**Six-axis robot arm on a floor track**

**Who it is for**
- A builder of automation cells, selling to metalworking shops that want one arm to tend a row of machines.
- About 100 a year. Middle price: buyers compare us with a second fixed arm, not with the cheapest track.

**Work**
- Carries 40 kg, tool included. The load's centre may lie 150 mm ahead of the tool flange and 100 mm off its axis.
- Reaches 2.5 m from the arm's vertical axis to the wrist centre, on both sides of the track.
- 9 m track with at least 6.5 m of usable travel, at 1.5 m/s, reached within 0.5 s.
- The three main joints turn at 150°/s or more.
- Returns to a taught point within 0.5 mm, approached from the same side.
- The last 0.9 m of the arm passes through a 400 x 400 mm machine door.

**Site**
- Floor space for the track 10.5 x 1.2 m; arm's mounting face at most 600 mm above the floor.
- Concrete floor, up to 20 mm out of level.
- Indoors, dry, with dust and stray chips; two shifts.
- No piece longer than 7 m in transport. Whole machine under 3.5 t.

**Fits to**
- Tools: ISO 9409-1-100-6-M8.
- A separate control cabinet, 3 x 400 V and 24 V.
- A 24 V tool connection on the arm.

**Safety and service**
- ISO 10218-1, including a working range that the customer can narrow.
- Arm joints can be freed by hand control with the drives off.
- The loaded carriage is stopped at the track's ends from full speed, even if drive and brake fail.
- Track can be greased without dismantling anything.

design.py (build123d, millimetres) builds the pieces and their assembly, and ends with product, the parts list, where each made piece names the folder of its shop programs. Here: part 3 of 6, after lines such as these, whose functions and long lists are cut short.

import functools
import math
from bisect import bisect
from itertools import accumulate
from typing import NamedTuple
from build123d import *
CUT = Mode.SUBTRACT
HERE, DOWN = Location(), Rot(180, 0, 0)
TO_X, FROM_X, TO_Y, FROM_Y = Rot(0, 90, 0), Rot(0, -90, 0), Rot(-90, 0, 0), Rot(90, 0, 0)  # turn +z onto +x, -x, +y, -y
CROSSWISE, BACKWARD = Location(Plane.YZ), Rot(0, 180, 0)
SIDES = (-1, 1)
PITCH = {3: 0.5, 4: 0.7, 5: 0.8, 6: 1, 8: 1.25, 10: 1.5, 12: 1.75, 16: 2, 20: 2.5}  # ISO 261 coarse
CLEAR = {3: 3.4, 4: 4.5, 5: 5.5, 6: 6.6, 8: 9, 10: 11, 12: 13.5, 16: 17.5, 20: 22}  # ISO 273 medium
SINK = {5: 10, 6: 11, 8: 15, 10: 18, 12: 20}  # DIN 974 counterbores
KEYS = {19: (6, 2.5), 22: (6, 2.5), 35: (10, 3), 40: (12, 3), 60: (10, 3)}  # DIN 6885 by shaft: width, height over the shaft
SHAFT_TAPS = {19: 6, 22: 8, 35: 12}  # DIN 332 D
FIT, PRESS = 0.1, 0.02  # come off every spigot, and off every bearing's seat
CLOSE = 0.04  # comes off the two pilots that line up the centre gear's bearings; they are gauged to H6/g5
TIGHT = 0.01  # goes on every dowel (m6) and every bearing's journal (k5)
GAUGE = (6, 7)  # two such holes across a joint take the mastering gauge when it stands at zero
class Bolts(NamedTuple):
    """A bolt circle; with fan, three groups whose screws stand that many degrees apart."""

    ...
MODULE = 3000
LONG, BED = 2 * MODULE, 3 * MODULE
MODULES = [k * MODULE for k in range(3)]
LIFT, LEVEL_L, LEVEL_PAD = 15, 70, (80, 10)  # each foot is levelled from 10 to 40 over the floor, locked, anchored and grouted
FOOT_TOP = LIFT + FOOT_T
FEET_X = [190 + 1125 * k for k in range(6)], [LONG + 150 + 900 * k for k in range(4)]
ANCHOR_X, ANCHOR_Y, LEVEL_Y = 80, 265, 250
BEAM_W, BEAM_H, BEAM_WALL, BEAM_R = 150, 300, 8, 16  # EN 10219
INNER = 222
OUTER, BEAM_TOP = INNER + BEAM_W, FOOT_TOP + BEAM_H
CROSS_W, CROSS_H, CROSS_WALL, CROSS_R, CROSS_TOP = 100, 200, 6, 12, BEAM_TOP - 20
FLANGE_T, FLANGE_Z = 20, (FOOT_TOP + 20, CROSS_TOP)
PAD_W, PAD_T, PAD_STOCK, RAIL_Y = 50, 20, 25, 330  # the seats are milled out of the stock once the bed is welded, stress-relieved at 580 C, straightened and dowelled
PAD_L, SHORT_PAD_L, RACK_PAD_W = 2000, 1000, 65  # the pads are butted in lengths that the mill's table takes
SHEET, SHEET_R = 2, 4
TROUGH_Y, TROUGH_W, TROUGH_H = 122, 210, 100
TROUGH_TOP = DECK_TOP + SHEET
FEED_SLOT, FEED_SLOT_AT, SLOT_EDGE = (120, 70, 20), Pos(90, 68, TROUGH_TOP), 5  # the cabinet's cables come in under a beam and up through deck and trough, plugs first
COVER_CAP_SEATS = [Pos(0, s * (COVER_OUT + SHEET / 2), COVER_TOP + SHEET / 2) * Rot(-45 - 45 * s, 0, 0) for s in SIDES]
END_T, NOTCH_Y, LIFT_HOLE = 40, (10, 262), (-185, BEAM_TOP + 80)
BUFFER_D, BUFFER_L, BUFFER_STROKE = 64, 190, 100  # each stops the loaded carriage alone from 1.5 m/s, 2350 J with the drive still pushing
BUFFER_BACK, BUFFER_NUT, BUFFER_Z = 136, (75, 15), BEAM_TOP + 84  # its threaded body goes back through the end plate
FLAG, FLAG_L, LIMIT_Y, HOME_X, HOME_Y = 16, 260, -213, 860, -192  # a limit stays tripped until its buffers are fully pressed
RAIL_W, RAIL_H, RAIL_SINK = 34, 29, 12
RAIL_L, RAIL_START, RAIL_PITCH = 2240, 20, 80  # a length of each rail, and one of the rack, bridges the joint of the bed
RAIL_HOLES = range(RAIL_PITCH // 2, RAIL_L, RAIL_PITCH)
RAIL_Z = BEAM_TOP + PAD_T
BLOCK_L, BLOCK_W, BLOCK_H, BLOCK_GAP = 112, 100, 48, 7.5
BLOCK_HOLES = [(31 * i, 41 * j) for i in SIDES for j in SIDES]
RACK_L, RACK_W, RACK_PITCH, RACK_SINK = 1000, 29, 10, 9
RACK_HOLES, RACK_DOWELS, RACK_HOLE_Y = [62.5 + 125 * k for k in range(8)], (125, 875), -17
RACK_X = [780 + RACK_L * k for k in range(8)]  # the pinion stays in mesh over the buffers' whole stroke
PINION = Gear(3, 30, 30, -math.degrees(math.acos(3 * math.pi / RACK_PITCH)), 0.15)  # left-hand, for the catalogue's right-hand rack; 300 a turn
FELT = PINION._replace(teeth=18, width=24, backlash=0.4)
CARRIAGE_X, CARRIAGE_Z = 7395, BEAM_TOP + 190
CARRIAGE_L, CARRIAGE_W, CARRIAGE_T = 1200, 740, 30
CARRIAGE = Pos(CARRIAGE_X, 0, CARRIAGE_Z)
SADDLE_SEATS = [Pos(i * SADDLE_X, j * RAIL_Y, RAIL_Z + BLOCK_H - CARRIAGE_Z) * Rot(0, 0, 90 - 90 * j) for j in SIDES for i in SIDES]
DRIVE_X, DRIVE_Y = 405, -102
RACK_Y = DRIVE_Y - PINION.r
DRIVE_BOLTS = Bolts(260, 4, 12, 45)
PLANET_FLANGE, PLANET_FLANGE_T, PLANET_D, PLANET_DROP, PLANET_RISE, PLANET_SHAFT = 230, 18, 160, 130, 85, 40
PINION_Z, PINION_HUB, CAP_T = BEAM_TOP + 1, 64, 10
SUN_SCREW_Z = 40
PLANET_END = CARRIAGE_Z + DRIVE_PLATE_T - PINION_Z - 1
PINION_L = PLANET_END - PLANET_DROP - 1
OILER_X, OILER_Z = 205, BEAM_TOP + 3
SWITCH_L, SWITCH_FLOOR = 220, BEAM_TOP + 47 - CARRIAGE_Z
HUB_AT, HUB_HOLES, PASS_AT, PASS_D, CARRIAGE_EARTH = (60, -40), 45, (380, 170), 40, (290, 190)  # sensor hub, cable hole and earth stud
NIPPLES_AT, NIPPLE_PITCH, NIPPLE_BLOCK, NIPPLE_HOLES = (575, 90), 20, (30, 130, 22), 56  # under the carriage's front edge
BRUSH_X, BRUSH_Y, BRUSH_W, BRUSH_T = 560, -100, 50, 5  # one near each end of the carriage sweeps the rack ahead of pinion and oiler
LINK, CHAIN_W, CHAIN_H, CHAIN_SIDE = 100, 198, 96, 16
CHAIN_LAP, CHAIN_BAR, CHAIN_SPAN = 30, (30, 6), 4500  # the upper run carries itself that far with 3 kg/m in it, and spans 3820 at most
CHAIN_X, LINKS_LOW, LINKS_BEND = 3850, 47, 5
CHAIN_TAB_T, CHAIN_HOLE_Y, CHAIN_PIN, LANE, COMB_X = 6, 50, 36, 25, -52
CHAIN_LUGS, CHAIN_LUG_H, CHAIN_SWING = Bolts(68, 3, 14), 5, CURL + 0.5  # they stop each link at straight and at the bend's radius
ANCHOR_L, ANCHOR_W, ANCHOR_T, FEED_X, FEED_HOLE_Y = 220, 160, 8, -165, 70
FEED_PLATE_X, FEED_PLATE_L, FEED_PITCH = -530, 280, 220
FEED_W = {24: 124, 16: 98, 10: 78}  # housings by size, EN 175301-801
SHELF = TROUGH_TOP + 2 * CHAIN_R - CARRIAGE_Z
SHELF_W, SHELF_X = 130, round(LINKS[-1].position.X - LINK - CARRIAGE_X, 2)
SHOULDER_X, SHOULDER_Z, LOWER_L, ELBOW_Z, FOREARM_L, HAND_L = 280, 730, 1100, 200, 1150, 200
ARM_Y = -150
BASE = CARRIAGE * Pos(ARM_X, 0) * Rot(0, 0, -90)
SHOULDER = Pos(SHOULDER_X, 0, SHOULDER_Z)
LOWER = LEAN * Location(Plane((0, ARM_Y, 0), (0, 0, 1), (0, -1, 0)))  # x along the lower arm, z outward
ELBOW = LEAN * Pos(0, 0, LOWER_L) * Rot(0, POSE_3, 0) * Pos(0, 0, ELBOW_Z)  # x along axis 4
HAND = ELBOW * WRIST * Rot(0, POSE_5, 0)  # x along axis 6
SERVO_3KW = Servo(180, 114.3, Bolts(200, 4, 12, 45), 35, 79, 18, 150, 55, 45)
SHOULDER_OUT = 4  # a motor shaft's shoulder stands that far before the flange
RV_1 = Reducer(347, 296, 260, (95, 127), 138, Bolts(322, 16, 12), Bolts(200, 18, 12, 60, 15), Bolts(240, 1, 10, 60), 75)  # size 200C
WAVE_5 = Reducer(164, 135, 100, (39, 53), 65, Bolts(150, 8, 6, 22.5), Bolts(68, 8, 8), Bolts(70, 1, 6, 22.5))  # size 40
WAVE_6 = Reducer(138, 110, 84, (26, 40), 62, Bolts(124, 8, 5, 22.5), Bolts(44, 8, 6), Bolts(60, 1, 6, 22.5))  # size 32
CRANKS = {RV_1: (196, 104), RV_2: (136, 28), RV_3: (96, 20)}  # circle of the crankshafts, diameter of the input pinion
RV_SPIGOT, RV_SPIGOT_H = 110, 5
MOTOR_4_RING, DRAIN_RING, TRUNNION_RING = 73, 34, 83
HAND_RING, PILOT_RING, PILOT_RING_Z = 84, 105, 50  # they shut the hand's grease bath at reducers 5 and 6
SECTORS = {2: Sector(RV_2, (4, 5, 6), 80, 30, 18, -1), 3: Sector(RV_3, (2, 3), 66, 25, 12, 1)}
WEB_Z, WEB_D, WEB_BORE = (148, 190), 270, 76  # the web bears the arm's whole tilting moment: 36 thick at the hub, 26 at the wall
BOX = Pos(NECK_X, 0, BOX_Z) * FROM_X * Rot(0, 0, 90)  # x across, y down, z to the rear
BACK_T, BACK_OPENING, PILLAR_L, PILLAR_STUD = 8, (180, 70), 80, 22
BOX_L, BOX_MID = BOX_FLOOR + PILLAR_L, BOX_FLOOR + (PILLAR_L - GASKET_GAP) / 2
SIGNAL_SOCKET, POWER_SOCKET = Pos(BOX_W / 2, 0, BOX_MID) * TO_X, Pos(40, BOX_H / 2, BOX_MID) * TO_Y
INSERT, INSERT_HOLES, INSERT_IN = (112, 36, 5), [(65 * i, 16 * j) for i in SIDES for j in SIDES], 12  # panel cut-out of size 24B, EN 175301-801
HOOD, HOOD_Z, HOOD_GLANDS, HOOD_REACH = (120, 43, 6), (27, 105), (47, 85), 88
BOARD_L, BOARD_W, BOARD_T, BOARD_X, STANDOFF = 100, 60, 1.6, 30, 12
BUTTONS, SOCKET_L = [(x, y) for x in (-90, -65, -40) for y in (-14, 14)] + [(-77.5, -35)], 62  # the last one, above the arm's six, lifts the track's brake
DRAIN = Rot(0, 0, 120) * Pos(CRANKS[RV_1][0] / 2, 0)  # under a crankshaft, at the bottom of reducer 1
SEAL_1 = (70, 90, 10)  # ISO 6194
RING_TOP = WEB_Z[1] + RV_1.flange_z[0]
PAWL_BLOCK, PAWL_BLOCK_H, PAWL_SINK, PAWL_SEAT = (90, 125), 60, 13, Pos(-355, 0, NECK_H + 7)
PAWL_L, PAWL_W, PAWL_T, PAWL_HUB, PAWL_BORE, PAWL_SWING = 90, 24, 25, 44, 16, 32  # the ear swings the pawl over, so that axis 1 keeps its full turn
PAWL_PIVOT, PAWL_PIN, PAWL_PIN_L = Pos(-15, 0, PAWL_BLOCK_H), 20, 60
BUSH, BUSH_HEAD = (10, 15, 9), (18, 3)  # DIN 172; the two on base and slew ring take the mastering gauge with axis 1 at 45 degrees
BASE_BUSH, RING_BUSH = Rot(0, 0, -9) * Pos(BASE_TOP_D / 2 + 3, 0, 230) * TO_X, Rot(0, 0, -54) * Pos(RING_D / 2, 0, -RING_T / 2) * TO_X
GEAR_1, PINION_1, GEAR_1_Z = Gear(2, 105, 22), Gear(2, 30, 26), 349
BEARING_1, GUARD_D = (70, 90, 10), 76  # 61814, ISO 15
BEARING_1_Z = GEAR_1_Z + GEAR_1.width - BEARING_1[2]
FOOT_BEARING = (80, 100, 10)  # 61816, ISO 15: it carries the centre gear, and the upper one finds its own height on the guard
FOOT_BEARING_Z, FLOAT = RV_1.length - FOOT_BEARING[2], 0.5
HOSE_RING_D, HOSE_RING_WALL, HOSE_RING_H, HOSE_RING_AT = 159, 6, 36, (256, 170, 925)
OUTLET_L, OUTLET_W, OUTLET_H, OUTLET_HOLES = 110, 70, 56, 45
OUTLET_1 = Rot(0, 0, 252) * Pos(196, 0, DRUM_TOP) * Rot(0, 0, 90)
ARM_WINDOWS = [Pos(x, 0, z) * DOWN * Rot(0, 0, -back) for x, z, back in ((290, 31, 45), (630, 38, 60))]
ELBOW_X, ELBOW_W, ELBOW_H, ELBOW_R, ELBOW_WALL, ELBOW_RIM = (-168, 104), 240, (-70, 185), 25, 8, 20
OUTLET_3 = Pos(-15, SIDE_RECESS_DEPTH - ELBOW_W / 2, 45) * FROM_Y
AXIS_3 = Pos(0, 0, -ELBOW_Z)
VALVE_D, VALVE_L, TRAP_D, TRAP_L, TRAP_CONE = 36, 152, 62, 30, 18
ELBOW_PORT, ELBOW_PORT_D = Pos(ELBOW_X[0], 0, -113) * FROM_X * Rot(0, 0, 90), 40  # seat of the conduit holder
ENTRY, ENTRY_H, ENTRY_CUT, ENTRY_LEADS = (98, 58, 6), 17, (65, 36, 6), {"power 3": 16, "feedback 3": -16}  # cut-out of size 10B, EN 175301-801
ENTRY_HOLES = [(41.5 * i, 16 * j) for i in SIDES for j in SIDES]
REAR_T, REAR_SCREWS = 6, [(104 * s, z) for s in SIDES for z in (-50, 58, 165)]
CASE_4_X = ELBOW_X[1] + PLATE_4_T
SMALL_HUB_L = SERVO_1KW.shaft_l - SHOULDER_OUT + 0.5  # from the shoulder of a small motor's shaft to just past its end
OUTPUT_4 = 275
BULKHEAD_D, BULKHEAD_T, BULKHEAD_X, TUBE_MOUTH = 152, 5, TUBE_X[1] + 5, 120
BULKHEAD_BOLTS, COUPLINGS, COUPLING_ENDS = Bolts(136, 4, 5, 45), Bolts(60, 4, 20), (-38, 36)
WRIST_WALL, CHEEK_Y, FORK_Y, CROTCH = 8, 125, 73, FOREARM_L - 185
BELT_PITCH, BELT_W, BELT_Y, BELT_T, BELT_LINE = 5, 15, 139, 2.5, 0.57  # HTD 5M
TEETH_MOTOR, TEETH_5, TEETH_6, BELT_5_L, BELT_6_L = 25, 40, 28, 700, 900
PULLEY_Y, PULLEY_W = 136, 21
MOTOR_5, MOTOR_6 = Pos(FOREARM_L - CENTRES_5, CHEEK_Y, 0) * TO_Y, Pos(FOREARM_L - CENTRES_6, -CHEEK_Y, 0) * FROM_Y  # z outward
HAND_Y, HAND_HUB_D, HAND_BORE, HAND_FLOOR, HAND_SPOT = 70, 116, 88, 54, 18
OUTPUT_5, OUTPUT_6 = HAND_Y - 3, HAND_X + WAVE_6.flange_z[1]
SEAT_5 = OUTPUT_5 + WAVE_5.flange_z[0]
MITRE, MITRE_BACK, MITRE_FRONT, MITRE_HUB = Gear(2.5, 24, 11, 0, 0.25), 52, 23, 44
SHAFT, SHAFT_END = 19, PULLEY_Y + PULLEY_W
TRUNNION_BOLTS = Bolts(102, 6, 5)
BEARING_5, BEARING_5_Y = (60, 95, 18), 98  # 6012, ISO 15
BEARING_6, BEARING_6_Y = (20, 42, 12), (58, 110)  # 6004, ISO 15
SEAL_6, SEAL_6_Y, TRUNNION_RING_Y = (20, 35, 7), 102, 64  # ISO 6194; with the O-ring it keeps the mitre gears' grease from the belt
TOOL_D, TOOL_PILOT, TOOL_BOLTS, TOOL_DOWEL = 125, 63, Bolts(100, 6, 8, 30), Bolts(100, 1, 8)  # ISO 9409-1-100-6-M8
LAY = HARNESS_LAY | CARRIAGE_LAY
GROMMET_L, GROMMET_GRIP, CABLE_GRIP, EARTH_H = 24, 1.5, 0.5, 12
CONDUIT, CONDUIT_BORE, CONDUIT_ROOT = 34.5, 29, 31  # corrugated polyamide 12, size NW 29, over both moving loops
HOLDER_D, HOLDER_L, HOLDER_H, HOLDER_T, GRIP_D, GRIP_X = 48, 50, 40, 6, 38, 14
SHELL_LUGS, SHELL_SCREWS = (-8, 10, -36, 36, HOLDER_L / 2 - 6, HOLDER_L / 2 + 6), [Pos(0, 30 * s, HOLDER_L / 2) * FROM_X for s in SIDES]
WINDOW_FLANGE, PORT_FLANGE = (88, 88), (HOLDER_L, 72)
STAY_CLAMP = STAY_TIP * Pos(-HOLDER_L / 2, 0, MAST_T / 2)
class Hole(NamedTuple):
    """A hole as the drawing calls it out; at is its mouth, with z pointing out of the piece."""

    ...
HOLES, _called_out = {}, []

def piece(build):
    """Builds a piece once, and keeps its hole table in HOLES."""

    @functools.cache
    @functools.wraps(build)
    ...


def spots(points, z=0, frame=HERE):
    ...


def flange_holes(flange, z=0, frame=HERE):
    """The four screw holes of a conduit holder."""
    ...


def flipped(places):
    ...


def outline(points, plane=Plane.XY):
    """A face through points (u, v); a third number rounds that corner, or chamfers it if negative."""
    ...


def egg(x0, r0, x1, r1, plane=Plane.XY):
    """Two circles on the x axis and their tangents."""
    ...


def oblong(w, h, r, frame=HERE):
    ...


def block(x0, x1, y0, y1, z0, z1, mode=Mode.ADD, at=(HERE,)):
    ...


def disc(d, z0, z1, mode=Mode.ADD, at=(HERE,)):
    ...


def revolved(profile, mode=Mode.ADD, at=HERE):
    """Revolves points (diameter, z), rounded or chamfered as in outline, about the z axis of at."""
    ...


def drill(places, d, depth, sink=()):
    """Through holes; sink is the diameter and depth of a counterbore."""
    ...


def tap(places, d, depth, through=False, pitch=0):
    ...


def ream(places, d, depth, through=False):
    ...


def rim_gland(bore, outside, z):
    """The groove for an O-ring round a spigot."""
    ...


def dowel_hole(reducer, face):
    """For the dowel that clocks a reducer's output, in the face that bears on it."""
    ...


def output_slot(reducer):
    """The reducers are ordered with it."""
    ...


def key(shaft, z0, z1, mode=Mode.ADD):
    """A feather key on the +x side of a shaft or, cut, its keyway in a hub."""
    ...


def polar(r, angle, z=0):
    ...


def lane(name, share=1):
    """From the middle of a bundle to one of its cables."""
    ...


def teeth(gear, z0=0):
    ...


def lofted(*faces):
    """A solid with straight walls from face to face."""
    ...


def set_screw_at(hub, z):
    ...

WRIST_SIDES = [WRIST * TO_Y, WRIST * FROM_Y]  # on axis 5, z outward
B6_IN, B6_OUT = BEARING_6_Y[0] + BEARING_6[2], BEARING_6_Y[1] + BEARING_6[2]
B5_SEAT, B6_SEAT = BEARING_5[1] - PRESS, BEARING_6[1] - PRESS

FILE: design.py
# Reducer 5 alone locates the hand along its axis, and the tilt bearing floats
TRUNNION = [(B6_SEAT, BEARING_6_Y[0], -0.5), (HAND_BORE - FIT, BEARING_6_Y[0], -1), (HAND_BORE - FIT, HAND_Y), (HAND_HUB_D - 2, HAND_Y), (HAND_HUB_D - 2, HAND_Y + 8, -1), (68, HAND_Y + 8), (68, BEARING_5_Y - FLOAT), (BEARING_5[0] + TIGHT, BEARING_5_Y - FLOAT), (BEARING_5[0] + TIGHT, B6_OUT, -1), (B6_SEAT, B6_OUT, -0.5), (B6_SEAT, BEARING_6_Y[1]), (SEAL_6[1], BEARING_6_Y[1], -0.5), (SEAL_6[1], SEAL_6_Y), (31, SEAL_6_Y), (31, SEAL_6_Y - 7), (37, SEAL_6_Y - 7), (37, B6_IN), (B6_SEAT, B6_IN)]
CAP_TOP = OUTPUT_5 + WAVE_5.flange_z[1]
BEARING_CAP = [(B5_SEAT, BEARING_5_Y - 4, -1), (WAVE_5.body - FIT, BEARING_5_Y - 4, -1), (WAVE_5.body - FIT, SEAT_5), (WAVE_5.flange, SEAT_5), (WAVE_5.flange, CAP_TOP, -1), (87, CAP_TOP, -0.5), (87, BEARING_5_Y + BEARING_5[2]), (B5_SEAT, BEARING_5_Y + BEARING_5[2])]
MITRE_SHAFT = [(0, MITRE_FRONT), (SHAFT - 0.02, MITRE_FRONT, -0.5), (SHAFT - 0.02, MITRE_BACK), (26, MITRE_BACK), (26, BEARING_6_Y[0]), (BEARING_6[0] + TIGHT, BEARING_6_Y[0]), (BEARING_6[0] + TIGHT, B6_OUT - 1.5), (SHAFT - 0.02, B6_OUT - 0.5), (SHAFT - 0.02, SHAFT_END, -0.5), (0, SHAFT_END)]
SHAFT_KEYS, KEY_L, KEY_SUNK = (MITRE_BACK - 12, PULLEY_Y + PULLEY_W / 2), 16, 3.5
SHAFT_SPACER = [(20.2, B6_OUT), (26, B6_OUT, -0.3), (26, PULLEY_Y, -0.3), (20.2, PULLEY_Y)]
TOOL_FLANGE = [(WAVE_6.output, OUTPUT_6 - 3, -0.5), (98, OUTPUT_6 - 3, -1), (98, HAND_L - 20), (TOOL_D, HAND_L - 20, -1), (TOOL_D, HAND_L, -1), (TOOL_PILOT, HAND_L, -1), (TOOL_PILOT, HAND_L - 8), (20, HAND_L - 8, -0.5), (20, OUTPUT_6), (WAVE_6.output, OUTPUT_6)]


@piece
def make_trunnion():
    """The hand's second journal; the mitre shaft runs inside it."""
    with BuildPart() as part:
        revolved(TRUNNION)
        rim_gland(TRUNNION_RING, HAND_BORE, TRUNNION_RING_Y)
        drill(TRUNNION_BOLTS.at(HAND_Y + 8), CLEAR[5], 8)
    return part.part


@piece
def make_bearing_cap():
    with BuildPart() as part:
        revolved(BEARING_CAP)
        drill(WAVE_5.case_bolts.at(CAP_TOP), CLEAR[6], CAP_TOP - SEAT_5)
    return part.part


def key_seat(z):
    return Pos(SHAFT / 2 - KEY_SUNK, 0, z) * TO_X


@piece
def make_mitre_shaft():
    with BuildPart() as part:
        revolved(MITRE_SHAFT)
        with BuildSketch(*[Plane(key_seat(z)) for z in SHAFT_KEYS]):
            SlotOverall(KEY_L, KEYS[SHAFT][0])
        extrude(amount=KEY_SUNK, mode=CUT)
    return part.part


@piece
def make_shaft_spacer():
    with BuildPart() as part:
        revolved(SHAFT_SPACER)
    return part.part


@piece
def make_tool_flange():
    with BuildPart() as part:
        revolved(TOOL_FLANGE)
        drill(WAVE_6.output_bolts.at(HAND_L - 8), CLEAR[6], HAND_L - 8 - OUTPUT_6, (SINK[6], 7))
        tap(TOOL_BOLTS.at(HAND_L), 8, 13)
        ream(TOOL_DOWEL.at(HAND_L), TOOL_DOWEL.d, 12)
        dowel_hole(WAVE_6, Pos(0, 0, OUTPUT_6) * BACKWARD)
        ream([Pos(-TOOL_D / 2, 0, HAND_L - 10) * FROM_X], *GAUGE)
    return part.part


# ================================================================ bought: fasteners, bearings, seals
HEADS = {3: (5.5, 2.5), 4: (7, 3), 5: (8.5, 4), 6: (10, 5), 8: (13, 6), 10: (16, 8), 12: (18, 10), 16: (24, 14), 20: (30, 17)}  # ISO 4762: head, key
BONDED_SEALS = {3: (3.6, 7.5, 1), 6: (6.7, 11, 1)}


def hexagon(across_flats, z0, z1, mode=Mode.ADD):
    corners = [tuple(polar(across_flats / math.sqrt(3), k * math.pi / 3))[:2] for k in range(6)]
    extrude(outline(corners, Plane.XY.offset(z0)), z1 - z0, dir=(0, 0, 1), mode=mode)


def stud(places, d, length, pitch):
    """A threaded spigot that stands on each place."""
    _called_out.extend(Hole("stud", at, d, -length, False, pitch) for at in places)
    disc(d, 0, length, at=places)


@piece
def make_screw(standard, d, length):
    head, socket = HEADS[d]
    shank = [(0, -length), (d, -length, -0.6 if d > 3 else -0.35), (d, 0)]
    with BuildPart() as part:
        if standard == "ISO4762":
            revolved([*shank, (head, 0), (head, d, -d / 12), (0, d)])
            hexagon(socket, 0.45 * d, d, CUT)
        elif standard == "ISO7380":
            revolved([*shank, (1.75 * d, 0), (1.75 * d, 0.08 * d), (1.55 * d, 0.23 * d), (0.8 * d, 0.55 * d), (0, 0.55 * d)])
            hexagon(0.65 * d, 0.2 * d, d, CUT)
        elif standard == "ISO10642":
            revolved([*shank[:2], (d, -0.62 * d), (2.24 * d, 0), (0, 0)])
            hexagon(0.66 * d, -0.4 * d, 0, CUT)
        else:
            revolved([*shank, (0, 0)])
            hexagon(d / 2, -0.39 * length, 0, CUT)
    return part.part


@piece
def make_ring(bore, outside, width, *chamfer):
    """A washer, or one ring of a ball bearing."""
    with BuildPart() as part:
        revolved([(d, z, *chamfer) for d, z in ((bore, 0), (outside, 0), (outside, width), (bore, width))])
    return part.part


@piece
def make_lip_seal(bore, outside, width):
    """Its lip is drawn free, inside the shaft's diameter."""
    back = bore + 0.5 * (outside - bore)
    with BuildPart() as part:
        revolved([(bore + 1, 0), (outside, 0), (outside, width), (outside - 4, width), (outside - 4, 2.5), (back - 2, 2.5), (bore + 3, width - 1), (bore, width - 1), (bore - 2.4, width - 2.5)])
    return part.part


@piece
def make_o_ring(bore, cord):
    with BuildPart() as part:
        Torus((bore + cord) / 2, cord / 2)
    return part.part


@piece
def make_nut(d):
    flats, h = {8: (13, 6.8), 16: (24, 14.8), 20: (30, 10)}[d]  # ISO 4032; M20 ISO 4035
    with BuildPart() as part:
        hexagon(flats, 0, h)
        revolved([(d, 0), (flats + d / 4, 0, -0.12 * d), (flats + d / 4, h, -0.12 * d), (d, h)], Mode.INTERSECT)
    return part.part


@piece
def make_dowel(d, length):
    with BuildPart() as part:
        revolved([(0, 0), (d + TIGHT, 0, -d / 10), (d + TIGHT, length, -d / 10), (0, length)])
    return part.part


@piece
def make_key():
    with BuildPart() as part:
        with BuildSketch():
            SlotOverall(KEY_L, KEYS[SHAFT][0])
        extrude(amount=KEY_SUNK + KEYS[SHAFT][1])
    return part.part


@piece
def make_board_spacer():
    with BuildPart() as part:
        hexagon(5.5, 0, STANDOFF)
        tap([Pos(0, 0, STANDOFF)], 3, STANDOFF, True)
    return part.part


@piece
def make_pillar():
    with BuildPart() as part:
        hexagon(10, 0, PILLAR_L)
        stud([DOWN], 6, PILLAR_STUD, PITCH[6])
        tap([Pos(0, 0, PILLAR_L)], 6, 14)
    return part.part


@piece
def make_shoulder_screw():
    """Its shoulder bears on z = 0."""
    d, top = PAWL_BORE - 0.05, PAWL_T + 0.2
    with BuildPart() as part:
        revolved([(0, 0), (d, 0), (d, top), (24, top), (24, top + 11, -1), (0, top + 11)])
        stud([DOWN], 12, 18, PITCH[12])
        hexagon(8, top + 4, top + 11, CUT)
    return part.part


@piece
def make_gauge_bush():
    (hole, d, length), (head, h) = BUSH, BUSH_HEAD
    with BuildPart() as part:
        revolved([(hole, -length), (d + 2 * TIGHT, -length, -0.5), (d + 2 * TIGHT, 0), (head, 0), (head, h, -0.5), (hole, h, -1)])
    return part.part


@piece
def make_earth_stud():
    """Its serrated foot bites bare metal, and its head takes the wire."""
    with BuildPart() as part:
        hexagon(10, 0, EARTH_H)
        stud([DOWN], 6, 9, PITCH[6])
    return part.part


@piece
def make_grommet(seat, names):
    """A slit rubber plug, drawn free: larger than its seat, and with a hole smaller than each cable."""
    d, half = seat + GROMMET_GRIP, GROMMET_L / 2
    with BuildPart() as part:
        revolved([(0, -half), (d, -half, -2), (d, half, -2), (0, half)])
        for name in names:
            disc(LAY[name][0] - CABLE_GRIP, -half, half, CUT, [lane(name)])
    return part.part


@piece
def make_feed_grommet():
    """Lines the slot in deck and trough; drawn free, larger than the slot."""
    grown = lambda by, z: oblong(FEED_SLOT[0] + 2 * by, FEED_SLOT[1] + 2 * by, FEED_SLOT[2] + by, Pos(0, 0, z))
    with BuildPart() as part:
        extrude(grown(SLOT_EDGE, 0), 3)
        extrude(grown(0.5, 0), -2 * SHEET)
        add(lofted(grown(1, -2 * SHEET), grown(-1, -8)))
        extrude(grown(-SLOT_EDGE, 3), -11, mode=CUT)
    return part.part


def holder_head(bent):
    """The inner end of a conduit holder's clamp, with z toward the conduit."""
    return (Pos(HOLDER_H, 0, HOLDER_H) if bent else Pos(-HOLDER_L / 2, 0, HOLDER_D / 2 + 4)) * TO_X


@functools.cache
def holder_shells():
    """The fixed and the loose half of a holder's clamp. They close on the cable grip and, with three ribs, in the conduit's corrugations."""
    grip, seat = [GRIP_X + s * GROMMET_L / 2 for s in SIDES], GRIP_X + GROMMET_L / 2 + 3
    ribs = [corner for z in range(round(seat) + 4, HOLDER_L - 2, 5) for corner in ((CONDUIT, z), (CONDUIT_ROOT, z), (CONDUIT_ROOT, z + 1.5), (CONDUIT, z + 1.5))]
    with BuildPart() as part:
        disc(HOLDER_D, 0, HOLDER_L)
        block(*SHELL_LUGS)
        revolved([(0, 0), (CONDUIT_BORE + 1, 0), (CONDUIT_BORE + 1, grip[0]), (GRIP_D, grip[0]), (GRIP_D, grip[1]), (CONDUIT_BORE, grip[1]), (CONDUIT_BORE, seat), (CONDUIT, seat), *ribs, (CONDUIT, HOLDER_L), (0, HOLDER_L)], CUT)
    return [part.solid().split(Plane.YZ, keep) for keep in (Keep.TOP, Keep.BOTTOM)]


@piece
def make_holder_cap():
    shell = holder_shells()[1]
    with BuildPart() as part:
        add(shell)
        drill(flipped(SHELL_SCREWS), CLEAR[5], -SHELL_LUGS[0])
    return part.part


@piece
def make_conduit_holder(flange, bent):
    head, bend, shell = holder_head(bent), Axis((HOLDER_H, 0, 0), (0, 1, 0)), holder_shells()[0]
    with BuildPart() as part:
        extrude(oblong(*flange, 6), HOLDER_T)
        if bent:
            revolve(Face(Wire.make_circle(GRIP_D / 2)), bend, 90)
            revolve(Face(Wire.make_circle(CONDUIT_BORE / 2)), bend, 90, mode=CUT)
        else:
            block(-HOLDER_L / 2, HOLDER_L / 2, -16, 16, 0, HOLDER_T + 2)
        add(head * shell)
        tap([head * at for at in SHELL_SCREWS], 5, SHELL_LUGS[1], True)
        drill(flange_holes(flange, HOLDER_T), CLEAR[6], HOLDER_T)
    return part.part


# ================================================================ bought: track
def rail_section(play=0):
    w, h = RAIL_W / 2 + play, RAIL_H + play
    side = [(w, 0), (w, 7), (w - 5, 12), (w - 5, 16), (w, 21), (w, h - 3), (w - 3, h)]
    return side + [(-y, z) for y, z in side[::-1]]


@piece
def make_levelling_screw():
    d, h = LEVEL_PAD
    with BuildPart() as part:
        revolved([(0, 0), (d, 0, -1), (d, h, -3), (0, h)])
        stud([Pos(0, 0, h)], 20, LEVEL_L - h, PITCH[20])
        hexagon(10, LEVEL_L - 10, LEVEL_L, CUT)
    return part.part


@piece
def make_rail():
    with BuildPart() as part:
        extrude(outline(rail_section(), Plane.YZ), RAIL_L, dir=(1, 0, 0))
        drill([Pos(x, 0, RAIL_H) for x in RAIL_HOLES], CLEAR[8], RAIL_H, (14, RAIL_SINK))
    return part.part


@piece
def make_guide_block():
    """With an end cap and wiper at each end; z = 0 is the rail's sole."""
    with BuildPart() as part:
        block(-BLOCK_L / 2, BLOCK_L / 2, -34, 34, BLOCK_GAP, BLOCK_H - 3)
        block(-40, 40, -35, 35, BLOCK_GAP, BLOCK_H)
        block(-40, 40, -BLOCK_W / 2, BLOCK_W / 2, BLOCK_H - 13, BLOCK_H)
        extrude(outline(rail_section(0.05), Plane.YZ), BLOCK_L, both=True, mode=CUT)
        tap(spots(BLOCK_HOLES, BLOCK_H), 10, 13, True)
    return part.part


@piece
def make_rack():
    """Right-hand; its pitch line lies on y = 0, the teeth toward +y."""
    m, helix = PINION.module, math.radians(PINION.helix)
    flank, start = math.tan(math.radians(20)) / math.cos(helix), (BEAM_TOP - PINION_Z) * math.tan(helix)
    gap = [(-RACK_PITCH / 4 - y * flank, y) for y in (m + 1, -1.25 * m)] + [(RACK_PITCH / 4 + y * flank, y) for y in (-1.25 * m, m + 1)]
    with BuildPart() as part:
        block(0, RACK_L, m - RACK_W, m, 0, RACK_W)
        gaps = [Pos(start + k * RACK_PITCH, 0) * outline(gap) for k in range(RACK_L // RACK_PITCH + 2)]
        extrude(gaps, RACK_W / math.cos(helix), dir=(math.sin(helix), 0, math.cos(helix)), mode=CUT)
        drill([Pos(x, RACK_HOLE_Y, RACK_W) for x in RACK_HOLES], CLEAR[8], RACK_W, (14, RACK_SINK))
        ream([Pos(x, RACK_HOLE_Y, RACK_W) for x in RACK_DOWELS], 8, RACK_W, True)
    return part.part


@piece
def make_buffer():
    """Cylinder, rod and head, drawn out as its spring holds them."""
    head, (nut, nut_h) = BUFFER_L - 10, BUFFER_NUT
    with BuildPart() as part:
        revolved([(0, 0), (nut, 0, -1), (nut, nut_h, -1), (BUFFER_D, nut_h), (BUFFER_D, head - BUFFER_STROKE, -1), (20, head - BUFFER_STROKE), (20, head), (32, head), (32, BUFFER_L, 2), (0, BUFFER_L)])
        stud([DOWN], BUFFER_D, BUFFER_BACK, 2)
    return part.part


@piece
def make_chain_link(*tab):
    """Two cranked side plates, eyes and stop slots at x = 0, pins and stop lugs at x = LINK, and two cross bars; an end link pivots, and has a tab at (x, z of its sole)."""
    inside, mid, outside, h = CHAIN_W / 2 - CHAIN_SIDE, (CHAIN_W - CHAIN_SIDE) / 2, CHAIN_W / 2, CHAIN_H / 2
    bar, lug_r, slot = [(LINK + s * CHAIN_BAR[0]) / 2 for s in SIDES], CHAIN_LUGS.pcd / 2, CHAIN_LUGS.d + 0.2
    with BuildPart() as part:
        for s in SIDES:
            eye, pin = [Pos(x, 0) * Rot(-90 * s, 0, 0) for x in (0, LINK)]
            extrude(egg(0, h, LINK, h, Plane(eye).offset(inside)), CHAIN_SIDE, dir=(0, s, 0))
            for end, lap in ((eye, (inside, mid)), (pin * ABOUT, (mid - 0.2, outside))):
                disc(CHAIN_H + 2, *lap, CUT, [end])
                block(-h, CHAIN_LAP, -h, h, *lap, CUT, [end])
            disc(CHAIN_PIN, inside, outside, at=[pin])
            disc(CHAIN_PIN + 0.2, mid, outside, CUT, [eye])
            disc(CHAIN_LUGS.d, inside, mid + CHAIN_LUG_H, at=CHAIN_LUGS.at(0, pin))
            with BuildSketch(Plane(eye * Pos(0, 0, mid) * turned(s * CHAIN_SWING / 2))):
                if tab:
                    Circle(lug_r + slot / 2)
                    Circle(lug_r - slot / 2, mode=CUT)
                else:
                    with PolarLocations(0, CHAIN_LUGS.n):
                        SlotArc(Edge.make_circle(lug_r, start_angle=-CHAIN_SWING / 2, end_angle=CHAIN_SWING / 2), slot)
            extrude(amount=CHAIN_LUG_H + 0.2, mode=CUT)
            block(*bar, -inside, inside, s * (h - 4), s * (h - 4 - CHAIN_BAR[1]))
        if tab:
            x, z = tab
            block(x - 14, x + 14, -inside + 2, inside - 2, z, z + math.copysign(CHAIN_TAB_T, -z))
            block(x, LINK / 2, -inside + 2, inside - 2, z, z + math.copysign(CHAIN_TAB_T, -z))
            drill([Pos(x, s * CHAIN_HOLE_Y, z) * Rot(180 * (z < 0), 0, 0) for s in SIDES], CLEAR[6], CHAIN_TAB_T)
    return part.part


@piece
def make_cable_comb():
    """The cables are tied to its teeth at each end of the chain."""
    with BuildPart() as part:
        block(-10, 10, -3.2 * LANE, 3.2 * LANE, 0, CHAIN_TAB_T)
        block(-10, 10, -1.2, 1.2, 0, CHAIN_H / 2, at=[Pos(0, LANE * (k - 2.5)) for k in range(6)])
        drill([Pos(0, s * CHAIN_HOLE_Y, CHAIN_TAB_T) for s in SIDES], CLEAR[6], CHAIN_TAB_T)
    return part.part


@piece
def make_feed_connector(size):
    """The cabinet's cables plug into its -x side."""
    with BuildPart() as part:
        extrude(oblong(44, ANCHOR_W, 6), CHAIN_TAB_T)
        extrude(oblong(44, FEED_W[size], 6), 44)
        drill([Pos(0, s * FEED_HOLE_Y, CHAIN_TAB_T) for s in SIDES], CLEAR[6], CHAIN_TAB_T)
        block(-22, -12, 10 - FEED_W[size] / 2, FEED_W[size] / 2 - 10, 12, 38, CUT)
    return part.part


def square(size, z, corner, groove=None):
    """A motor's square section with cut corners; grooves make room for its screws."""
    face = oblong(size, size, -corner, Pos(0, 0, z))
    if groove:
        face = face.cut(*[at * Face(Wire.make_circle(HEADS[groove.d][0] * 0.8)) for at in groove.at(z)]).faces().sort_by(SortBy.AREA)[-1]
    return face


@piece
def make_planet_case():
    top = PLANET_RISE
    with BuildPart() as part:
        revolved([(0, -PLANET_DROP), (PLANET_D - 30, -PLANET_DROP), (PLANET_D - FIT, 24 - PLANET_DROP), (PLANET_D - FIT, 0), (PLANET_D + 10, 0), (PLANET_D + 10, top - 20), (0, top - 20)])
        extrude(square(PLANET_FLANGE, 0, 8), PLANET_FLANGE_T)
        extrude(square(SERVO_3KW.frame, top - 20, 15), 20)
        revolved([(0, -PLANET_DROP), (56.1, -PLANET_DROP), (56.1, -76), (134, -76), (134, -8), (60.1, -8), (60.1, 20), (SERVO_3KW.pilot, 20), (SERVO_3KW.pilot, top), (0, top)], CUT)
        drill(DRIVE_BOLTS.at(PLANET_FLANGE_T), CLEAR[12], PLANET_FLANGE_T)
        tap(SERVO_3KW.bolts.at(top), 12, 20, True)
        drill([turned(90) * set_screw_at(PLANET_D + 10, SUN_SCREW_Z)], 14, 30)
    return part.part


@piece
def make_planet_carrier():
    """Three planets on the output shaft."""
    shoulder = -PLANET_DROP - 2
    with BuildPart() as part:
        revolved([(0, -PLANET_END), (PLANET_SHAFT, -PLANET_END, -1), (PLANET_SHAFT, shoulder), (56, shoulder), (56, -75.9), (126, -75.9), (126, -52), (0, -52)])
        disc(56, -52, -16, at=Bolts(74, 3, 0).at())
        key(PLANET_SHAFT, 2 - PLANET_END, PINION_L - 4 - PLANET_END)
        tap([Pos(0, 0, -PLANET_END) * DOWN], 12, 28)
    return part.part


@piece
def make_planet_sun():
    tip = PLANET_RISE - SERVO_3KW.shaft_l
    with BuildPart() as part:
        revolved([(0, -51.9), (17, -51.9), (17, -12), (60, -12), (60, 66), (SERVO_3KW.shaft, 66, -1), (SERVO_3KW.shaft, tip - 1), (0, tip - 1)])
        key(SERVO_3KW.shaft, tip - 1, 66, CUT)
        tap([set_screw_at(60, SUN_SCREW_Z)], 8, 12, True)
    return part.part


@piece
def make_oiler():
    """Oil reservoir, filled through a line, and the felt pinion's axle; z = 0 is the pinion's underside."""
    top = CARRIAGE_Z - CARRIAGE_T - OILER_Z
    with BuildPart() as part:
        revolved([(0, -3), (22, -3), (22, -0.2), (12, -0.2), (12, FELT.width + 0.2), (26, FELT.width + 0.2), (26, 48), (60, 62), (60, top, -3), (0, top)])
        tap([Pos(0, 0, top)], 10, 20)
    return part.part


@piece
def make_felt_pinion():
    with BuildPart() as part:
        teeth(FELT)
        disc(12.1, 0, FELT.width, CUT)
    return part.part


@piece
def make_switch():
    """Its lock nut bears on z = 0."""
    with BuildPart() as part:
        stud([DOWN], 12, CARRIAGE_Z + SWITCH_FLOOR - CROSS_TOP - PAD_STOCK - FLAG - 2.5, 1)
        hexagon(17, 0, 4)
        disc(12, 0, 26)
    return part.part


@piece
def make_sensor_hub():
    with BuildPart() as part:
        extrude(oblong(2 * HUB_HOLES + 16, 36, 5), 20)
        drill([Pos(s * HUB_HOLES, 0, 20) for s in SIDES], CLEAR[6], 20)
    return part.part


@piece
def make_rack_brush():
    """Nylon bristles on an angle; z = 0 bears on the carriage. The bristles' ends, which reach into the rack's teeth, are left out."""
    half, low = BRUSH_W / 2, BEAM_TOP + 1 - CARRIAGE_Z + CARRIAGE_T
    with BuildPart() as part:
        block(-half, half, BRUSH_Y, BRUSH_Y + 35, -BRUSH_T, 0)
        block(-half, half, BRUSH_Y, BRUSH_Y + BRUSH_T, low, 0)
        block(-half, half, RACK_Y + PINION.module + 0.25, BRUSH_Y, low, low + RACK_W + 5)
        drill([Pos(15 * s, BRUSH_Y + 20) for s in SIDES], CLEAR[6], BRUSH_T)
    return part.part


@piece
def make_nipple_block():
    """A nipple on its front for each guide block and for the oiler; z = 0 bears on the carriage."""
    w, length, h = NIPPLE_BLOCK
    with BuildPart() as part:
        block(-w / 2, w / 2, -length / 2, length / 2, 0, h)
        for k in range(5):
            revolved([(0, 0), (10, 0), (10, 5), (4.5, 7), (6.5, 11), (3, 14), (0, 14)], at=Pos(w / 2, NIPPLE_PITCH * (k - 2), h / 2) * TO_X)
        drill([Pos(0, s * NIPPLE_HOLES, h) for s in SIDES], CLEAR[6], h)
    return part.part


# ================================================================ bought: motors and plugs
PLUG = {40: (46, 52, 70), 23: (27, 36, 44), 17: (21, 28, 36), 12: (15, 26, 0)}  # by thread: diameter, height, length of the angled tail


def sockets(servo):
    """Power and feedback sockets, with their threads: on the +x side, or on the rear of the small motors."""
    rear = servo.stator + servo.brake + servo.encoder
    if servo.frame < 100:
        return [(Pos(0, 14, rear), 12), (Pos(0, -14, rear), 12)]
    return [(Pos(0.48 * servo.frame, 22, servo.stator + servo.brake / 2) * TO_X, 40 if servo.frame > 150 else 23), (Pos(0.45 * servo.frame, -22, rear - servo.encoder / 2) * TO_X, 17)]


@piece
def make_motor(servo):
    """Flange, housing and stator; the shaft's ball bearings sit in its end shields."""
    f, journal = servo.frame, servo.shaft + 5.1
    with BuildPart() as part:
        extrude(square(f, 0, f / 12), servo.flange)
        extrude(square(0.98 * f, servo.flange, 0.2 * f, servo.bolts), servo.stator - servo.flange, dir=(0, 0, 1))
        revolved([(0, -3), (servo.pilot - FIT, -3, -0.5), (servo.pilot - FIT, 0), (0, 0)])
        revolved([(0, -3), (journal, -3), (journal, 0.14 * f), (0.56 * f, 0.14 * f), (0.56 * f, servo.stator - 0.1 * f), (journal, servo.stator - 0.1 * f), (journal, servo.stator), (0, servo.stator)], CUT)
        drill(servo.bolts.at(servo.flange), CLEAR[servo.bolts.d], servo.flange)
    return part.part


@piece
def make_rotor(servo):
    """Shaft, magnet pack, brake disc and code disc."""
    f, journal, brake, code = servo.frame, servo.shaft + 5, servo.stator + 6, servo.stator + servo.brake + 10
    pack = [(journal, 0.14 * f + 0.1), (0.55 * f, 0.14 * f + 0.1), (0.55 * f, servo.stator - 0.1 * f - 0.1), (journal, servo.stator - 0.1 * f - 0.1)]
    discs = [(journal, brake), (0.66 * f, brake), (0.66 * f, brake + 5), (12, brake + 5), (12, code), (0.45 * f, code), (0.45 * f, code + 2), (0, code + 2)]
    with BuildPart() as part:
        revolved([(0, -servo.shaft_l), (servo.shaft, -servo.shaft_l, -0.5), (servo.shaft, -SHOULDER_OUT), (journal, -SHOULDER_OUT), *pack, *discs])
        key(servo.shaft, 1 - servo.shaft_l, -8)
        tap([Pos(0, 0, -servo.shaft_l) * DOWN], SHAFT_TAPS[servo.shaft], 28)
    return part.part


@piece
def make_brake(servo):
    """Springs press its armature on the disc until the coil is fed."""
    f, z = servo.frame, servo.stator
    with BuildPart() as part:
        extrude(square(0.96 * f, z, 0.2 * f, servo.bolts), servo.brake, dir=(0, 0, 1))
        revolved([(0, z), (servo.shaft + 7, z), (servo.shaft + 7, z + 5.7), (0.68 * f, z + 5.7), (0.68 * f, z + 11.3), (14, z + 11.3), (14, z + servo.brake), (0, z + servo.brake)], CUT)
        if f > 100:
            stud([sockets(servo)[0][0]], sockets(servo)[0][1], 12, 1)
    return part.part


@piece
def make_encoder(servo):
    f, z = servo.frame, servo.stator + servo.brake
    with BuildPart() as part:
        extrude(square(0.9 * f, z, 0.22 * f), servo.encoder, dir=(0, 0, 1))
        fillet(part.faces().sort_by(Axis.Z)[-1].edges(), f / 40)
        disc(0.6 * f, z, z + servo.encoder - 10, CUT)
        for at, d in sockets(servo)[f > 100:]:
            stud([at], d, 12, 1)
    return part.part


@piece
def make_plug(thread):
    """A keyed circular plug with a coupling nut; the tail of an angled one points along +x."""
    d, h, tail = PLUG[thread]
    with BuildPart() as part:
        revolved([(0, 0), (d, 0, -0.5), (d, 14), (d - 3, 14), (d - 3, h + d / 2 * bool(tail), -2), (0, h + d / 2 * bool(tail))])
        if tail:
            disc(d - 6, 0, tail, at=[Pos(0, 0, h) * TO_X])
        disc(thread, 0, 12.5, CUT)
        _called_out.append(Hole("tap", DOWN, thread, 12.5, False, 1))
    return part.part


@piece
def make_base_socket():
    """A bulkhead socket with the chain cable's plug on it."""
    with BuildPart() as part:
        revolved([(0, 0), (40, 0), (40, 5), (34, 5), (34, 14), (40, 14), (40, 34, -1), (33, 34), (30, SOCKET_L, -2), (0, SOCKET_L)])
        stud([DOWN], 32, 10, 1.5)
    return part.part

@piece
def make_power_socket():
    """A bulkhead housing with its contact modules and two locking levers."""
    w, h, r = HOOD
    with BuildPart() as part:
        extrude(oblong(w + 20, h + 2, 4), 4)
        extrude(oblong(w, h, r), HOOD_Z[0])
        extrude(oblong(INSERT[0] - 2, INSERT[1] - 2, INSERT[2]), -INSERT_IN)
        block(-5, 5, h / 2, h / 2 + 4, 10, HOOD_Z[0] + 12, at=[turned(a) * Pos(s * 35, 0) for a in (0, 180) for s in SIDES])
        drill(spots(INSERT_HOLES, 4), CLEAR[4], 4)
    return part.part


@piece
def make_power_hood():
    """The plug, with a gland for each of the arm's two power cables."""
    with BuildPart() as part:
        extrude(oblong(*HOOD, Pos(0, 0, HOOD_Z[0])), HOOD_Z[1] - HOOD_Z[0])
        fillet(part.faces().sort_by(Axis.Z)[-1].edges(), 4)
        for z in HOOD_GLANDS:
            revolved([(0, 0), (30, 0), (30, HOOD_REACH, -4), (0, HOOD_REACH)], at=Pos(0, 0, z) * TO_X)
    return part.part


@piece
def make_coupling():
    """A panel coupling with a keyed plug on each side; its flange bears on z = 0."""
    rear, front = COUPLING_ENDS
    with BuildPart() as part:
        stud([DOWN], COUPLINGS.d, 10, 1)
        hexagon(24, 0, 4)
        revolved([(0, rear), (14, rear, -2), (18, -24), (18, 22), (14, front, -2), (0, front)])
    return part.part


@piece
def make_cable_entry():
    """A split frame that is screwed shut round two slit inserts, so that leads pass with their plugs on."""
    with BuildPart() as part:
        extrude(oblong(*ENTRY), ENTRY_H)
        for name, x in ENTRY_LEADS.items():
            disc(LAY[name][0], 0, ENTRY_H, CUT, [Pos(x, 0)])
        drill(spots(ENTRY_HOLES, ENTRY_H), CLEAR[4], ENTRY_H)
    return part.part


@piece
def make_outlet():
    """A surface-mounted connector housing for the tool's signals and air, with its two locking levers and cap."""
    with BuildPart() as part:
        extrude(oblong(OUTLET_L, OUTLET_W, 8), 8)
        extrude(oblong(2 * OUTLET_HOLES - 16, OUTLET_W - 10, 7), OUTLET_H - 16)
        extrude(oblong(2 * OUTLET_HOLES - 12, OUTLET_W - 4, 9, Pos(0, 0, OUTLET_H - 20)), 20)
        fillet(part.faces().sort_by(Axis.Z)[-1].edges(), 5)
        block(-4, 4, -OUTLET_W / 2 - 2, OUTLET_W / 2 + 2, 14, OUTLET_H + 3, at=[Pos(s * 20, 0) for s in SIDES])
        drill([Pos(s * OUTLET_HOLES, 0, 8) for s in SIDES], CLEAR[6], 8)
    return part.part


@piece
def make_button():
    with BuildPart() as part:
        revolved([(0, 0), (22, 0), (22, 6, -1), (16, 6), (16, 4), (0, 4)])
        stud([DOWN], 16, 28, 1)
    return part.part


@piece
def make_grease_plug():
    with BuildPart() as part:
        stud([DOWN], 16, 12, 1.5)
        revolved([(0, 0), (22, 0), (22, 5, -1), (0, 5)])
        hexagon(8, -3, 5, CUT)
    return part.part


@piece
def make_drain_fitting():
    with BuildPart() as part:
        stud([DOWN], 12, 10, 1.5)
        hexagon(17, 0, 8)
        disc(16, 0, 22)
        disc(7, -10, 22, CUT)
    return part.part


@piece
def make_drain_outlet():
    """The hose is pushed into its inner end, and a screw plug shuts the outer one."""
    with BuildPart() as part:
        stud([DOWN], 16, 26, 1.5)
        hexagon(22, 0, 8)
        disc(17, 0, 12)
        hexagon(6, 7, 12, CUT)
    return part.part


@piece
def make_relief_valve():
    """The valve's body flares into a cup that catches the grease which it lets out."""
    cup = VALVE_L - TRAP_L
    with BuildPart() as part:
        hexagon(22, 0, 14)
        revolved([(0, 14), (VALVE_D, 14, -3), (VALVE_D, cup - TRAP_CONE, 8), (TRAP_D, cup, 8), (TRAP_D, VALVE_L, 12), (0, VALVE_L)])
        stud([DOWN], 16, 14, 1.5)
    return part.part


# ================================================================ bought: reducers, pulleys, belts, mitre gears
SEAL_W, RECESS = 9, RV_SPIGOT_H + 0.2


def o_ring_seat(reducer):
    """Bore and height of the O-ring that seals a cycloidal case in its housing."""
    return reducer.body - 5, reducer.flange_z[0] - 12 if reducer.bore else reducer.flange_z[1] + 12


@piece
def make_cycloid_case(reducer):
    """The pin ring, with the outer races of the main bearings."""
    (z0, z1), inside, (groove, z) = reducer.flange_z, reducer.output + 0.1, o_ring_seat(reducer)
    pilot = reducer.body - (CLOSE if reducer.bore else FIT)
    with BuildPart() as part:
        revolved([(reducer.output + 18, 4), (pilot, 4, -1), (pilot, z0), (reducer.flange, z0, -1), (reducer.flange, z1, -1), (pilot, z1), (pilot, reducer.length, -1), (inside, reducer.length), (inside, 0.7 * reducer.length), (inside + 10, 0.7 * reducer.length), (inside + 10, 0.3 * reducer.length), (inside, 0.3 * reducer.length), (inside, 4 + SEAL_W), (reducer.output + 18, 4 + SEAL_W)])
        rim_gland(groove, reducer.body, z)
        drill(reducer.case_bolts.at(z1), CLEAR[reducer.case_bolts.d], z1 - z0)
    return part.part


@piece
def make_cycloid_carrier(reducer):
    """The output, with its two cycloid discs and the spur gears of its three crankshafts."""
    (circle, pinion), top, d = CRANKS[reducer], reducer.length, reducer.output
    cranks, discs = Bolts(circle, 3, 0).at(), [(d, 0.3 * top + 0.1), (d + 10, 0.3 * top + 0.1), (d + 10, 0.5 * top - 1), (d - 30, 0.5 * top - 1), (d - 30, 0.5 * top + 1), (d + 10, 0.5 * top + 1), (d + 10, 0.7 * top - 0.1), (d, 0.7 * top - 0.1)]
    hole = reducer.bore or pinion + 0.1
    with BuildPart() as part:
        revolved([(RV_SPIGOT, 0, -1), (d, 0, -1), *discs, (d, top), (hole, top), (hole, RECESS), (RV_SPIGOT, RECESS)])
        disc(pinion if not reducer.bore else 30, top, top + 14, at=cranks)
        disc(circle - pinion - 1, top + 2, top + 11, at=cranks)
        disc(0.12 * d, 0, 16, CUT, cranks)
        tap(flipped(reducer.output_bolts.at()), reducer.output_bolts.d, 27)
        output_slot(reducer)
        if reducer.bore:
            relief = FOOT_BEARING[1] - 8
            revolved([(0, FOOT_BEARING_Z - 1), (relief, FOOT_BEARING_Z - 1), (relief, FOOT_BEARING_Z), (FOOT_BEARING[1] - PRESS, FOOT_BEARING_Z), (FOOT_BEARING[1] - PRESS, top - 1), (FOOT_BEARING[1] + 2, top), (0, top)], CUT)
            disc(10, 0, top + 14, CUT, [DRAIN])  # the grease's way down through a crankshaft's bearings
    return part.part


@piece
def make_input_gear(reducer, servo, face):
    """Keyed to the shaft of a motor whose flange lies at z = face."""
    pinion, tip, hole = CRANKS[reducer][1], face - servo.shaft_l, CLEAR[SHAFT_TAPS[servo.shaft]]
    with BuildPart() as part:
        revolved([(hole, reducer.length - 20), (pinion, reducer.length - 20, -1), (pinion, reducer.length + 18), (servo.shaft + 20, tip - 6), (servo.shaft + 20, face - 10, -1), (servo.shaft, face - 10, -1), (servo.shaft, tip), (hole, tip)])
        key(servo.shaft, tip, face - 10, CUT)
    return part.part


@piece
def make_centre_gear():
    """The hollow input of reducer 1, with a bearing at each end."""
    z, seat, (journal, *_), hole = GEAR_1_Z - WEB_Z[1], BEARING_1_Z - WEB_Z[1], FOOT_BEARING, SEAL_1[0] + 2
    with BuildPart() as part:
        teeth(GEAR_1, z)
        revolved([(0, FOOT_BEARING_Z), (journal + TIGHT, FOOT_BEARING_Z, -0.5), (journal + TIGHT, RV_1.length), (journal + 6, RV_1.length), (journal + 6, RV_1.length + 1.5), (CRANKS[RV_1][1], RV_1.length + 1.5), (CRANKS[RV_1][1], z), (0, z)])
        disc(hole, FOOT_BEARING_Z, z + GEAR_1.width, CUT)
        disc(BEARING_1[1] - 6, seat - 1, z + GEAR_1.width, CUT)
        disc(BEARING_1[1] - PRESS, seat, z + GEAR_1.width, CUT)
    return part.part


def unit_bores(reducer):
    """Diameters of a wrist reducer's ring gear and of its cam: a wave generator or, in the hollow one, an eccentric."""
    return reducer.body - 24, reducer.bore + 30 if reducer.bore else reducer.body - 27


@piece
def make_unit_case(reducer, shaft):
    """The ring gear, with the outer race of the crossed roller bearing and the input's bearing cover."""
    (z0, z1), top, (cup, _) = reducer.flange_z, reducer.length, unit_bores(reducer)
    pilot = reducer.body - FIT
    with BuildPart() as part:
        step = 24 + math.copysign(0.1, reducer.output - cup)
        revolved([(reducer.output + 0.1, 10), (pilot, 10, -1), (pilot, z0), (reducer.flange, z0, -0.5), (reducer.flange, z1, -0.5), (pilot, z1), (pilot, top, -1), (shaft + 7.1, top), (shaft + 7.1, top - 8), (cup + 0.1, top - 8), (cup + 0.1, step), (reducer.output + 0.1, step)])
        if reducer == WAVE_6:
            rim_gland(PILOT_RING, reducer.body, PILOT_RING_Z)
        drill(reducer.case_bolts.at(z1), CLEAR[reducer.case_bolts.d], z1 - z0)
    return part.part


@piece
def make_unit_output(reducer):
    """The output hub, with its flexible cup or its cycloid discs."""
    (cup, cam), rim, hole = unit_bores(reducer), reducer.length - 8.1, reducer.bore
    with BuildPart() as part:
        revolved([(hole, 0), (reducer.output, 0, -0.5), (reducer.output, 24), (cup, 24), (cup, rim), (cam, rim), (cam, 27), (hole, 27)])
        tap(flipped(reducer.output_bolts.at()), reducer.output_bolts.d, 19)
        output_slot(reducer)
    return part.part


@piece
def make_unit_input(reducer, shaft, seat, end):
    """The cam and its keyed input shaft, whose seat runs from z = seat to end."""
    cam, top, collar = unit_bores(reducer)[1] - 0.1, reducer.length - 8.1, shaft + 7
    with BuildPart() as part:
        revolved([(reducer.bore, top - 16), (cam, top - 16), (cam, top), (collar, top), (collar, seat), (shaft, seat), (shaft, end, -0.5), (reducer.bore, end)])
        key(shaft, seat + 2, end - 1)
    return part.part


def pulley_d(count):
    return count * BELT_PITCH / math.pi - 2 * BELT_LINE


@piece
def make_pulley(count):
    """The motor's pulley has flanges, and a hub that a cap draws against the shaft's shoulder; the others have a set screw below their teeth."""
    d, edge, hub = pulley_d(count), BELT_Y - PULLEY_Y - 1, CHEEK_Y + SHOULDER_OUT - PULLEY_Y
    with BuildPart() as part:
        disc(d, 0, PULLEY_W)
        disc(3.05, edge, PULLEY_W - edge, CUT, Bolts(d - 1.3, count, 0).at())
        if count == TEETH_MOTOR:
            disc(d + 6, 0, edge, at=[HERE, Pos(0, 0, PULLEY_W - edge)])
            disc(32, hub, hub + SMALL_HUB_L)
        else:
            tap([set_screw_at(d, PULLEY_W / 2)], 5, (d - SHAFT) / 2, True)
        disc(SHAFT, hub, hub + SMALL_HUB_L, CUT)
        key(SHAFT, hub, hub + SMALL_HUB_L, CUT)
    return part.part


@piece
def make_belt(count, centres):
    """From the motor's pulley at the origin to one of count teeth on +x."""
    loop = lambda grow: egg(0, pulley_d(TEETH_MOTOR) / 2 + grow, centres, pulley_d(count) / 2 + grow)
    with BuildPart() as part:
        extrude(loop(BELT_T), BELT_W, dir=(0, 0, 1))
        extrude(loop(0), BELT_W, dir=(0, 0, 1), mode=CUT)
    return part.part


@piece
def make_mitre_gear():
    """Its cone's apex is the origin, and a gap lies on +x."""
    m, r, step = MITRE.module, MITRE.r, 2 * math.pi / MITRE.teeth
    cone = r * math.sqrt(2)
    base, toe, inv = cone * math.cos(math.radians(20)), 1 - MITRE.width / cone, lambda a: math.tan(a) - a
    gap = lambda h: step / 4 + MITRE.backlash / 2 / r + math.sqrt(2) * (inv(math.acos(min(base / (cone + h), 1))) - inv(math.radians(20)))
    flank = [(r * math.tan(math.pi / 4 + math.atan(h / cone)), gap(h)) for h in (-1.25 * m, -0.5 * m, 0.3 * m, 1.1 * m)]
    ring = [tuple(polar(rho, k * step + s * a))[:2] for k in range(MITRE.teeth) for s in SIDES for rho, a in flank[::s]]
    heel = lambda h, f=1: (2 * f * (r + h / math.sqrt(2)), f * (r - h / math.sqrt(2)))
    with BuildPart() as part:
        add(lofted(*[outline([(f * x, f * y) for x, y in ring], Plane.XY.offset(f * r)) for f in (0.6, 1.3)]))
        revolved([(0, MITRE_FRONT + 1), (heel(-1.4 * m, toe)[0], MITRE_FRONT + 1), heel(m, toe), heel(m), heel(-3 * m), (0, heel(-3 * m)[1])], Mode.INTERSECT)
        disc(MITRE_HUB, r + 3, MITRE_BACK)
        disc(SHAFT, 0, MITRE_BACK, CUT)
        key(SHAFT, 0, MITRE_BACK, CUT)
        tap([set_screw_at(MITRE_HUB, MITRE_BACK - 9)], 5, (MITRE_HUB - SHAFT) / 2, True)
    return part.part


# ================================================================ places
def turned(angle):
    return Rot(0, 0, angle)


def within(frame, places):
    return [frame * at for at in places]


ABOUT = turned(180)
SECTIONS = [(0, LONG), (LONG, MODULE)]  # start, length
BEAMS = [[Pos(x + length * (s > 0), s * (INNER + BEAM_W / 2), FOOT_TOP) * turned(90 + 90 * s) for s in SIDES] for x, length in SECTIONS]
FEET = [Pos(x, s * INNER, LIFT) * turned(90 + 90 * s) for row in FEET_X for x in row for s in SIDES]
LEVELLERS = [at * Pos(0, -LEVEL_Y, -LIFT) for at in FEET]
COVERS = [Pos(x + MODULE * (s > 0), 0) * turned(90 + 90 * s) for x in MODULES for s in SIDES]
COVER_CAPS = within(Pos(BED + END_T / 2, 0), COVER_CAP_SEATS)
PADS_X = range(0, BED - SHORT_PAD_L, PAD_L)
RAILS = [Pos(x, s * RAIL_Y, RAIL_Z) for s in SIDES for x in range(RAIL_START, BED - RAIL_START, RAIL_L)]
RACKS = [Pos(x, RACK_Y, BEAM_TOP) for x in RACK_X]
SECTION_FLANGES = [Pos(x, 0) * CROSSWISE for x in (0, LONG - FLANGE_T, LONG, BED - FLANGE_T)]
END_PLATES = [Pos(x, 0) * CROSSWISE for x in (-END_T, BED)]
BUFFERS = [Pos(x, s * RAIL_Y, BUFFER_Z) * way for x, way in ((0, TO_X), (BED, FROM_X)) for s in SIDES]
ANCHOR = Pos(CHAIN_X, TROUGH_Y, TROUGH_TOP)
FEED_PLATE = ANCHOR * Pos(FEED_PLATE_X, 0)
FEEDS = {24: ANCHOR * Pos(FEED_X, 0, ANCHOR_T), 16: FEED_PLATE * Pos(FEED_PITCH / 2, 0, ANCHOR_T), 10: FEED_PLATE * Pos(-FEED_PITCH / 2, 0, ANCHOR_T)}
COMBS = [ANCHOR * Pos(COMB_X, 0, ANCHOR_T), CARRIAGE * Pos(SHELF_X + COMB_X, TROUGH_Y, SHELF)]
SADDLES = within(CARRIAGE, SADDLE_SEATS)
UNDER = CARRIAGE * Pos(0, 0, -CARRIAGE_T)
HUB, NIPPLES = UNDER * Pos(*HUB_AT) * DOWN, UNDER * Pos(*NIPPLES_AT) * DOWN
BRUSHES = [UNDER * Pos(s * BRUSH_X, 0) for s in SIDES]
PINION_AT = Pos(CARRIAGE_X + DRIVE_X, DRIVE_Y, PINION_Z)
OILER = Pos(CARRIAGE_X + OILER_X, RACK_Y + FELT.r, OILER_Z)
LID, POWER_IN = BASE * BOX * Pos(0, 0, BOX_L), BASE * BOX * POWER_SOCKET
BUSHES = [BASE * BASE_BUSH, BASE * Pos(0, 0, RING_TOP) * RING_BUSH]
BOARD = LID * Pos(BOARD_X, 0, -STANDOFF) * DOWN
MAST_AT = BASE * Pos(0, HOSE_RING_AT[1]) * turned(-90)
AXIS_4, AXIS_5, AXIS_6 = ELBOW * TO_X, [HAND * TO_Y, HAND * FROM_Y], HAND * TO_X  # z along the axis; axis 5 to the left and to the right
PLATE_4, GEAR_CASE, REAR = ELBOW * Pos(ELBOW_X[1], 0), ELBOW * Pos(CASE_4_X, 0), ELBOW * Pos(ELBOW_X[0] - REAR_T, 0)
BULKHEAD = AXIS_4 * Pos(0, 0, BULKHEAD_X)
CHEEKS = within(ELBOW, WRIST_SIDES)
BELT_COVERS = [ELBOW * way * Pos(0, 0, CHEEK_Y) for way in (TO_Y, FROM_Y)]
MOUNTS = within(ELBOW, (MOTOR_5, MOTOR_6))
OUTLETS = [BASE * OUTLET_1, ELBOW * OUTLET_3]
# Conduit holders: body, seat, flange, and whether it is an elbow
HOLDERS = {
    "Stay clamp-1": ("turret", BASE * STAY_CLAMP, PORT_FLANGE, False),
    **{f"Window holder-{k}": ("lower arm", LOWER * at, WINDOW_FLANGE, True) for k, at in enumerate(ARM_WINDOWS, 1)},
    "Elbow holder-1": ("elbow", ELBOW * ELBOW_PORT, PORT_FLANGE, True),
}
HOLDER_CAPS = [(body, seat * holder_head(bent)) for body, seat, _, bent in HOLDERS.values()]

# Each reducer's case and output, with z = 0 on the output face
CASE = {1: BASE * Pos(0, 0, WEB_Z[1]), 2: BASE * SHOULDER * Pos(0, ARM_Y) * TO_Y, 3: ELBOW * AXIS_3 * Pos(0, ARM_Y) * TO_Y, 4: ELBOW * Pos(OUTPUT_4, 0) * FROM_X, 5: CHEEKS[0] * Pos(0, 0, OUTPUT_5), 6: HAND * Pos(OUTPUT_6, 0) * FROM_X}
OUTPUT = {**CASE, 2: LOWER * DOWN, 3: LOWER * Pos(LOWER_L, 0) * DOWN, 5: AXIS_5[0] * Pos(0, 0, OUTPUT_5)}
SECTOR_SEATS = {k: CASE[k] * turned(sector.angle) * Pos(0, 0, sector.reducer.flange_z[0]) * DOWN for k, sector in SECTORS.items()}
PAWL = BASE * PAWL_SEAT * PAWL_PIVOT
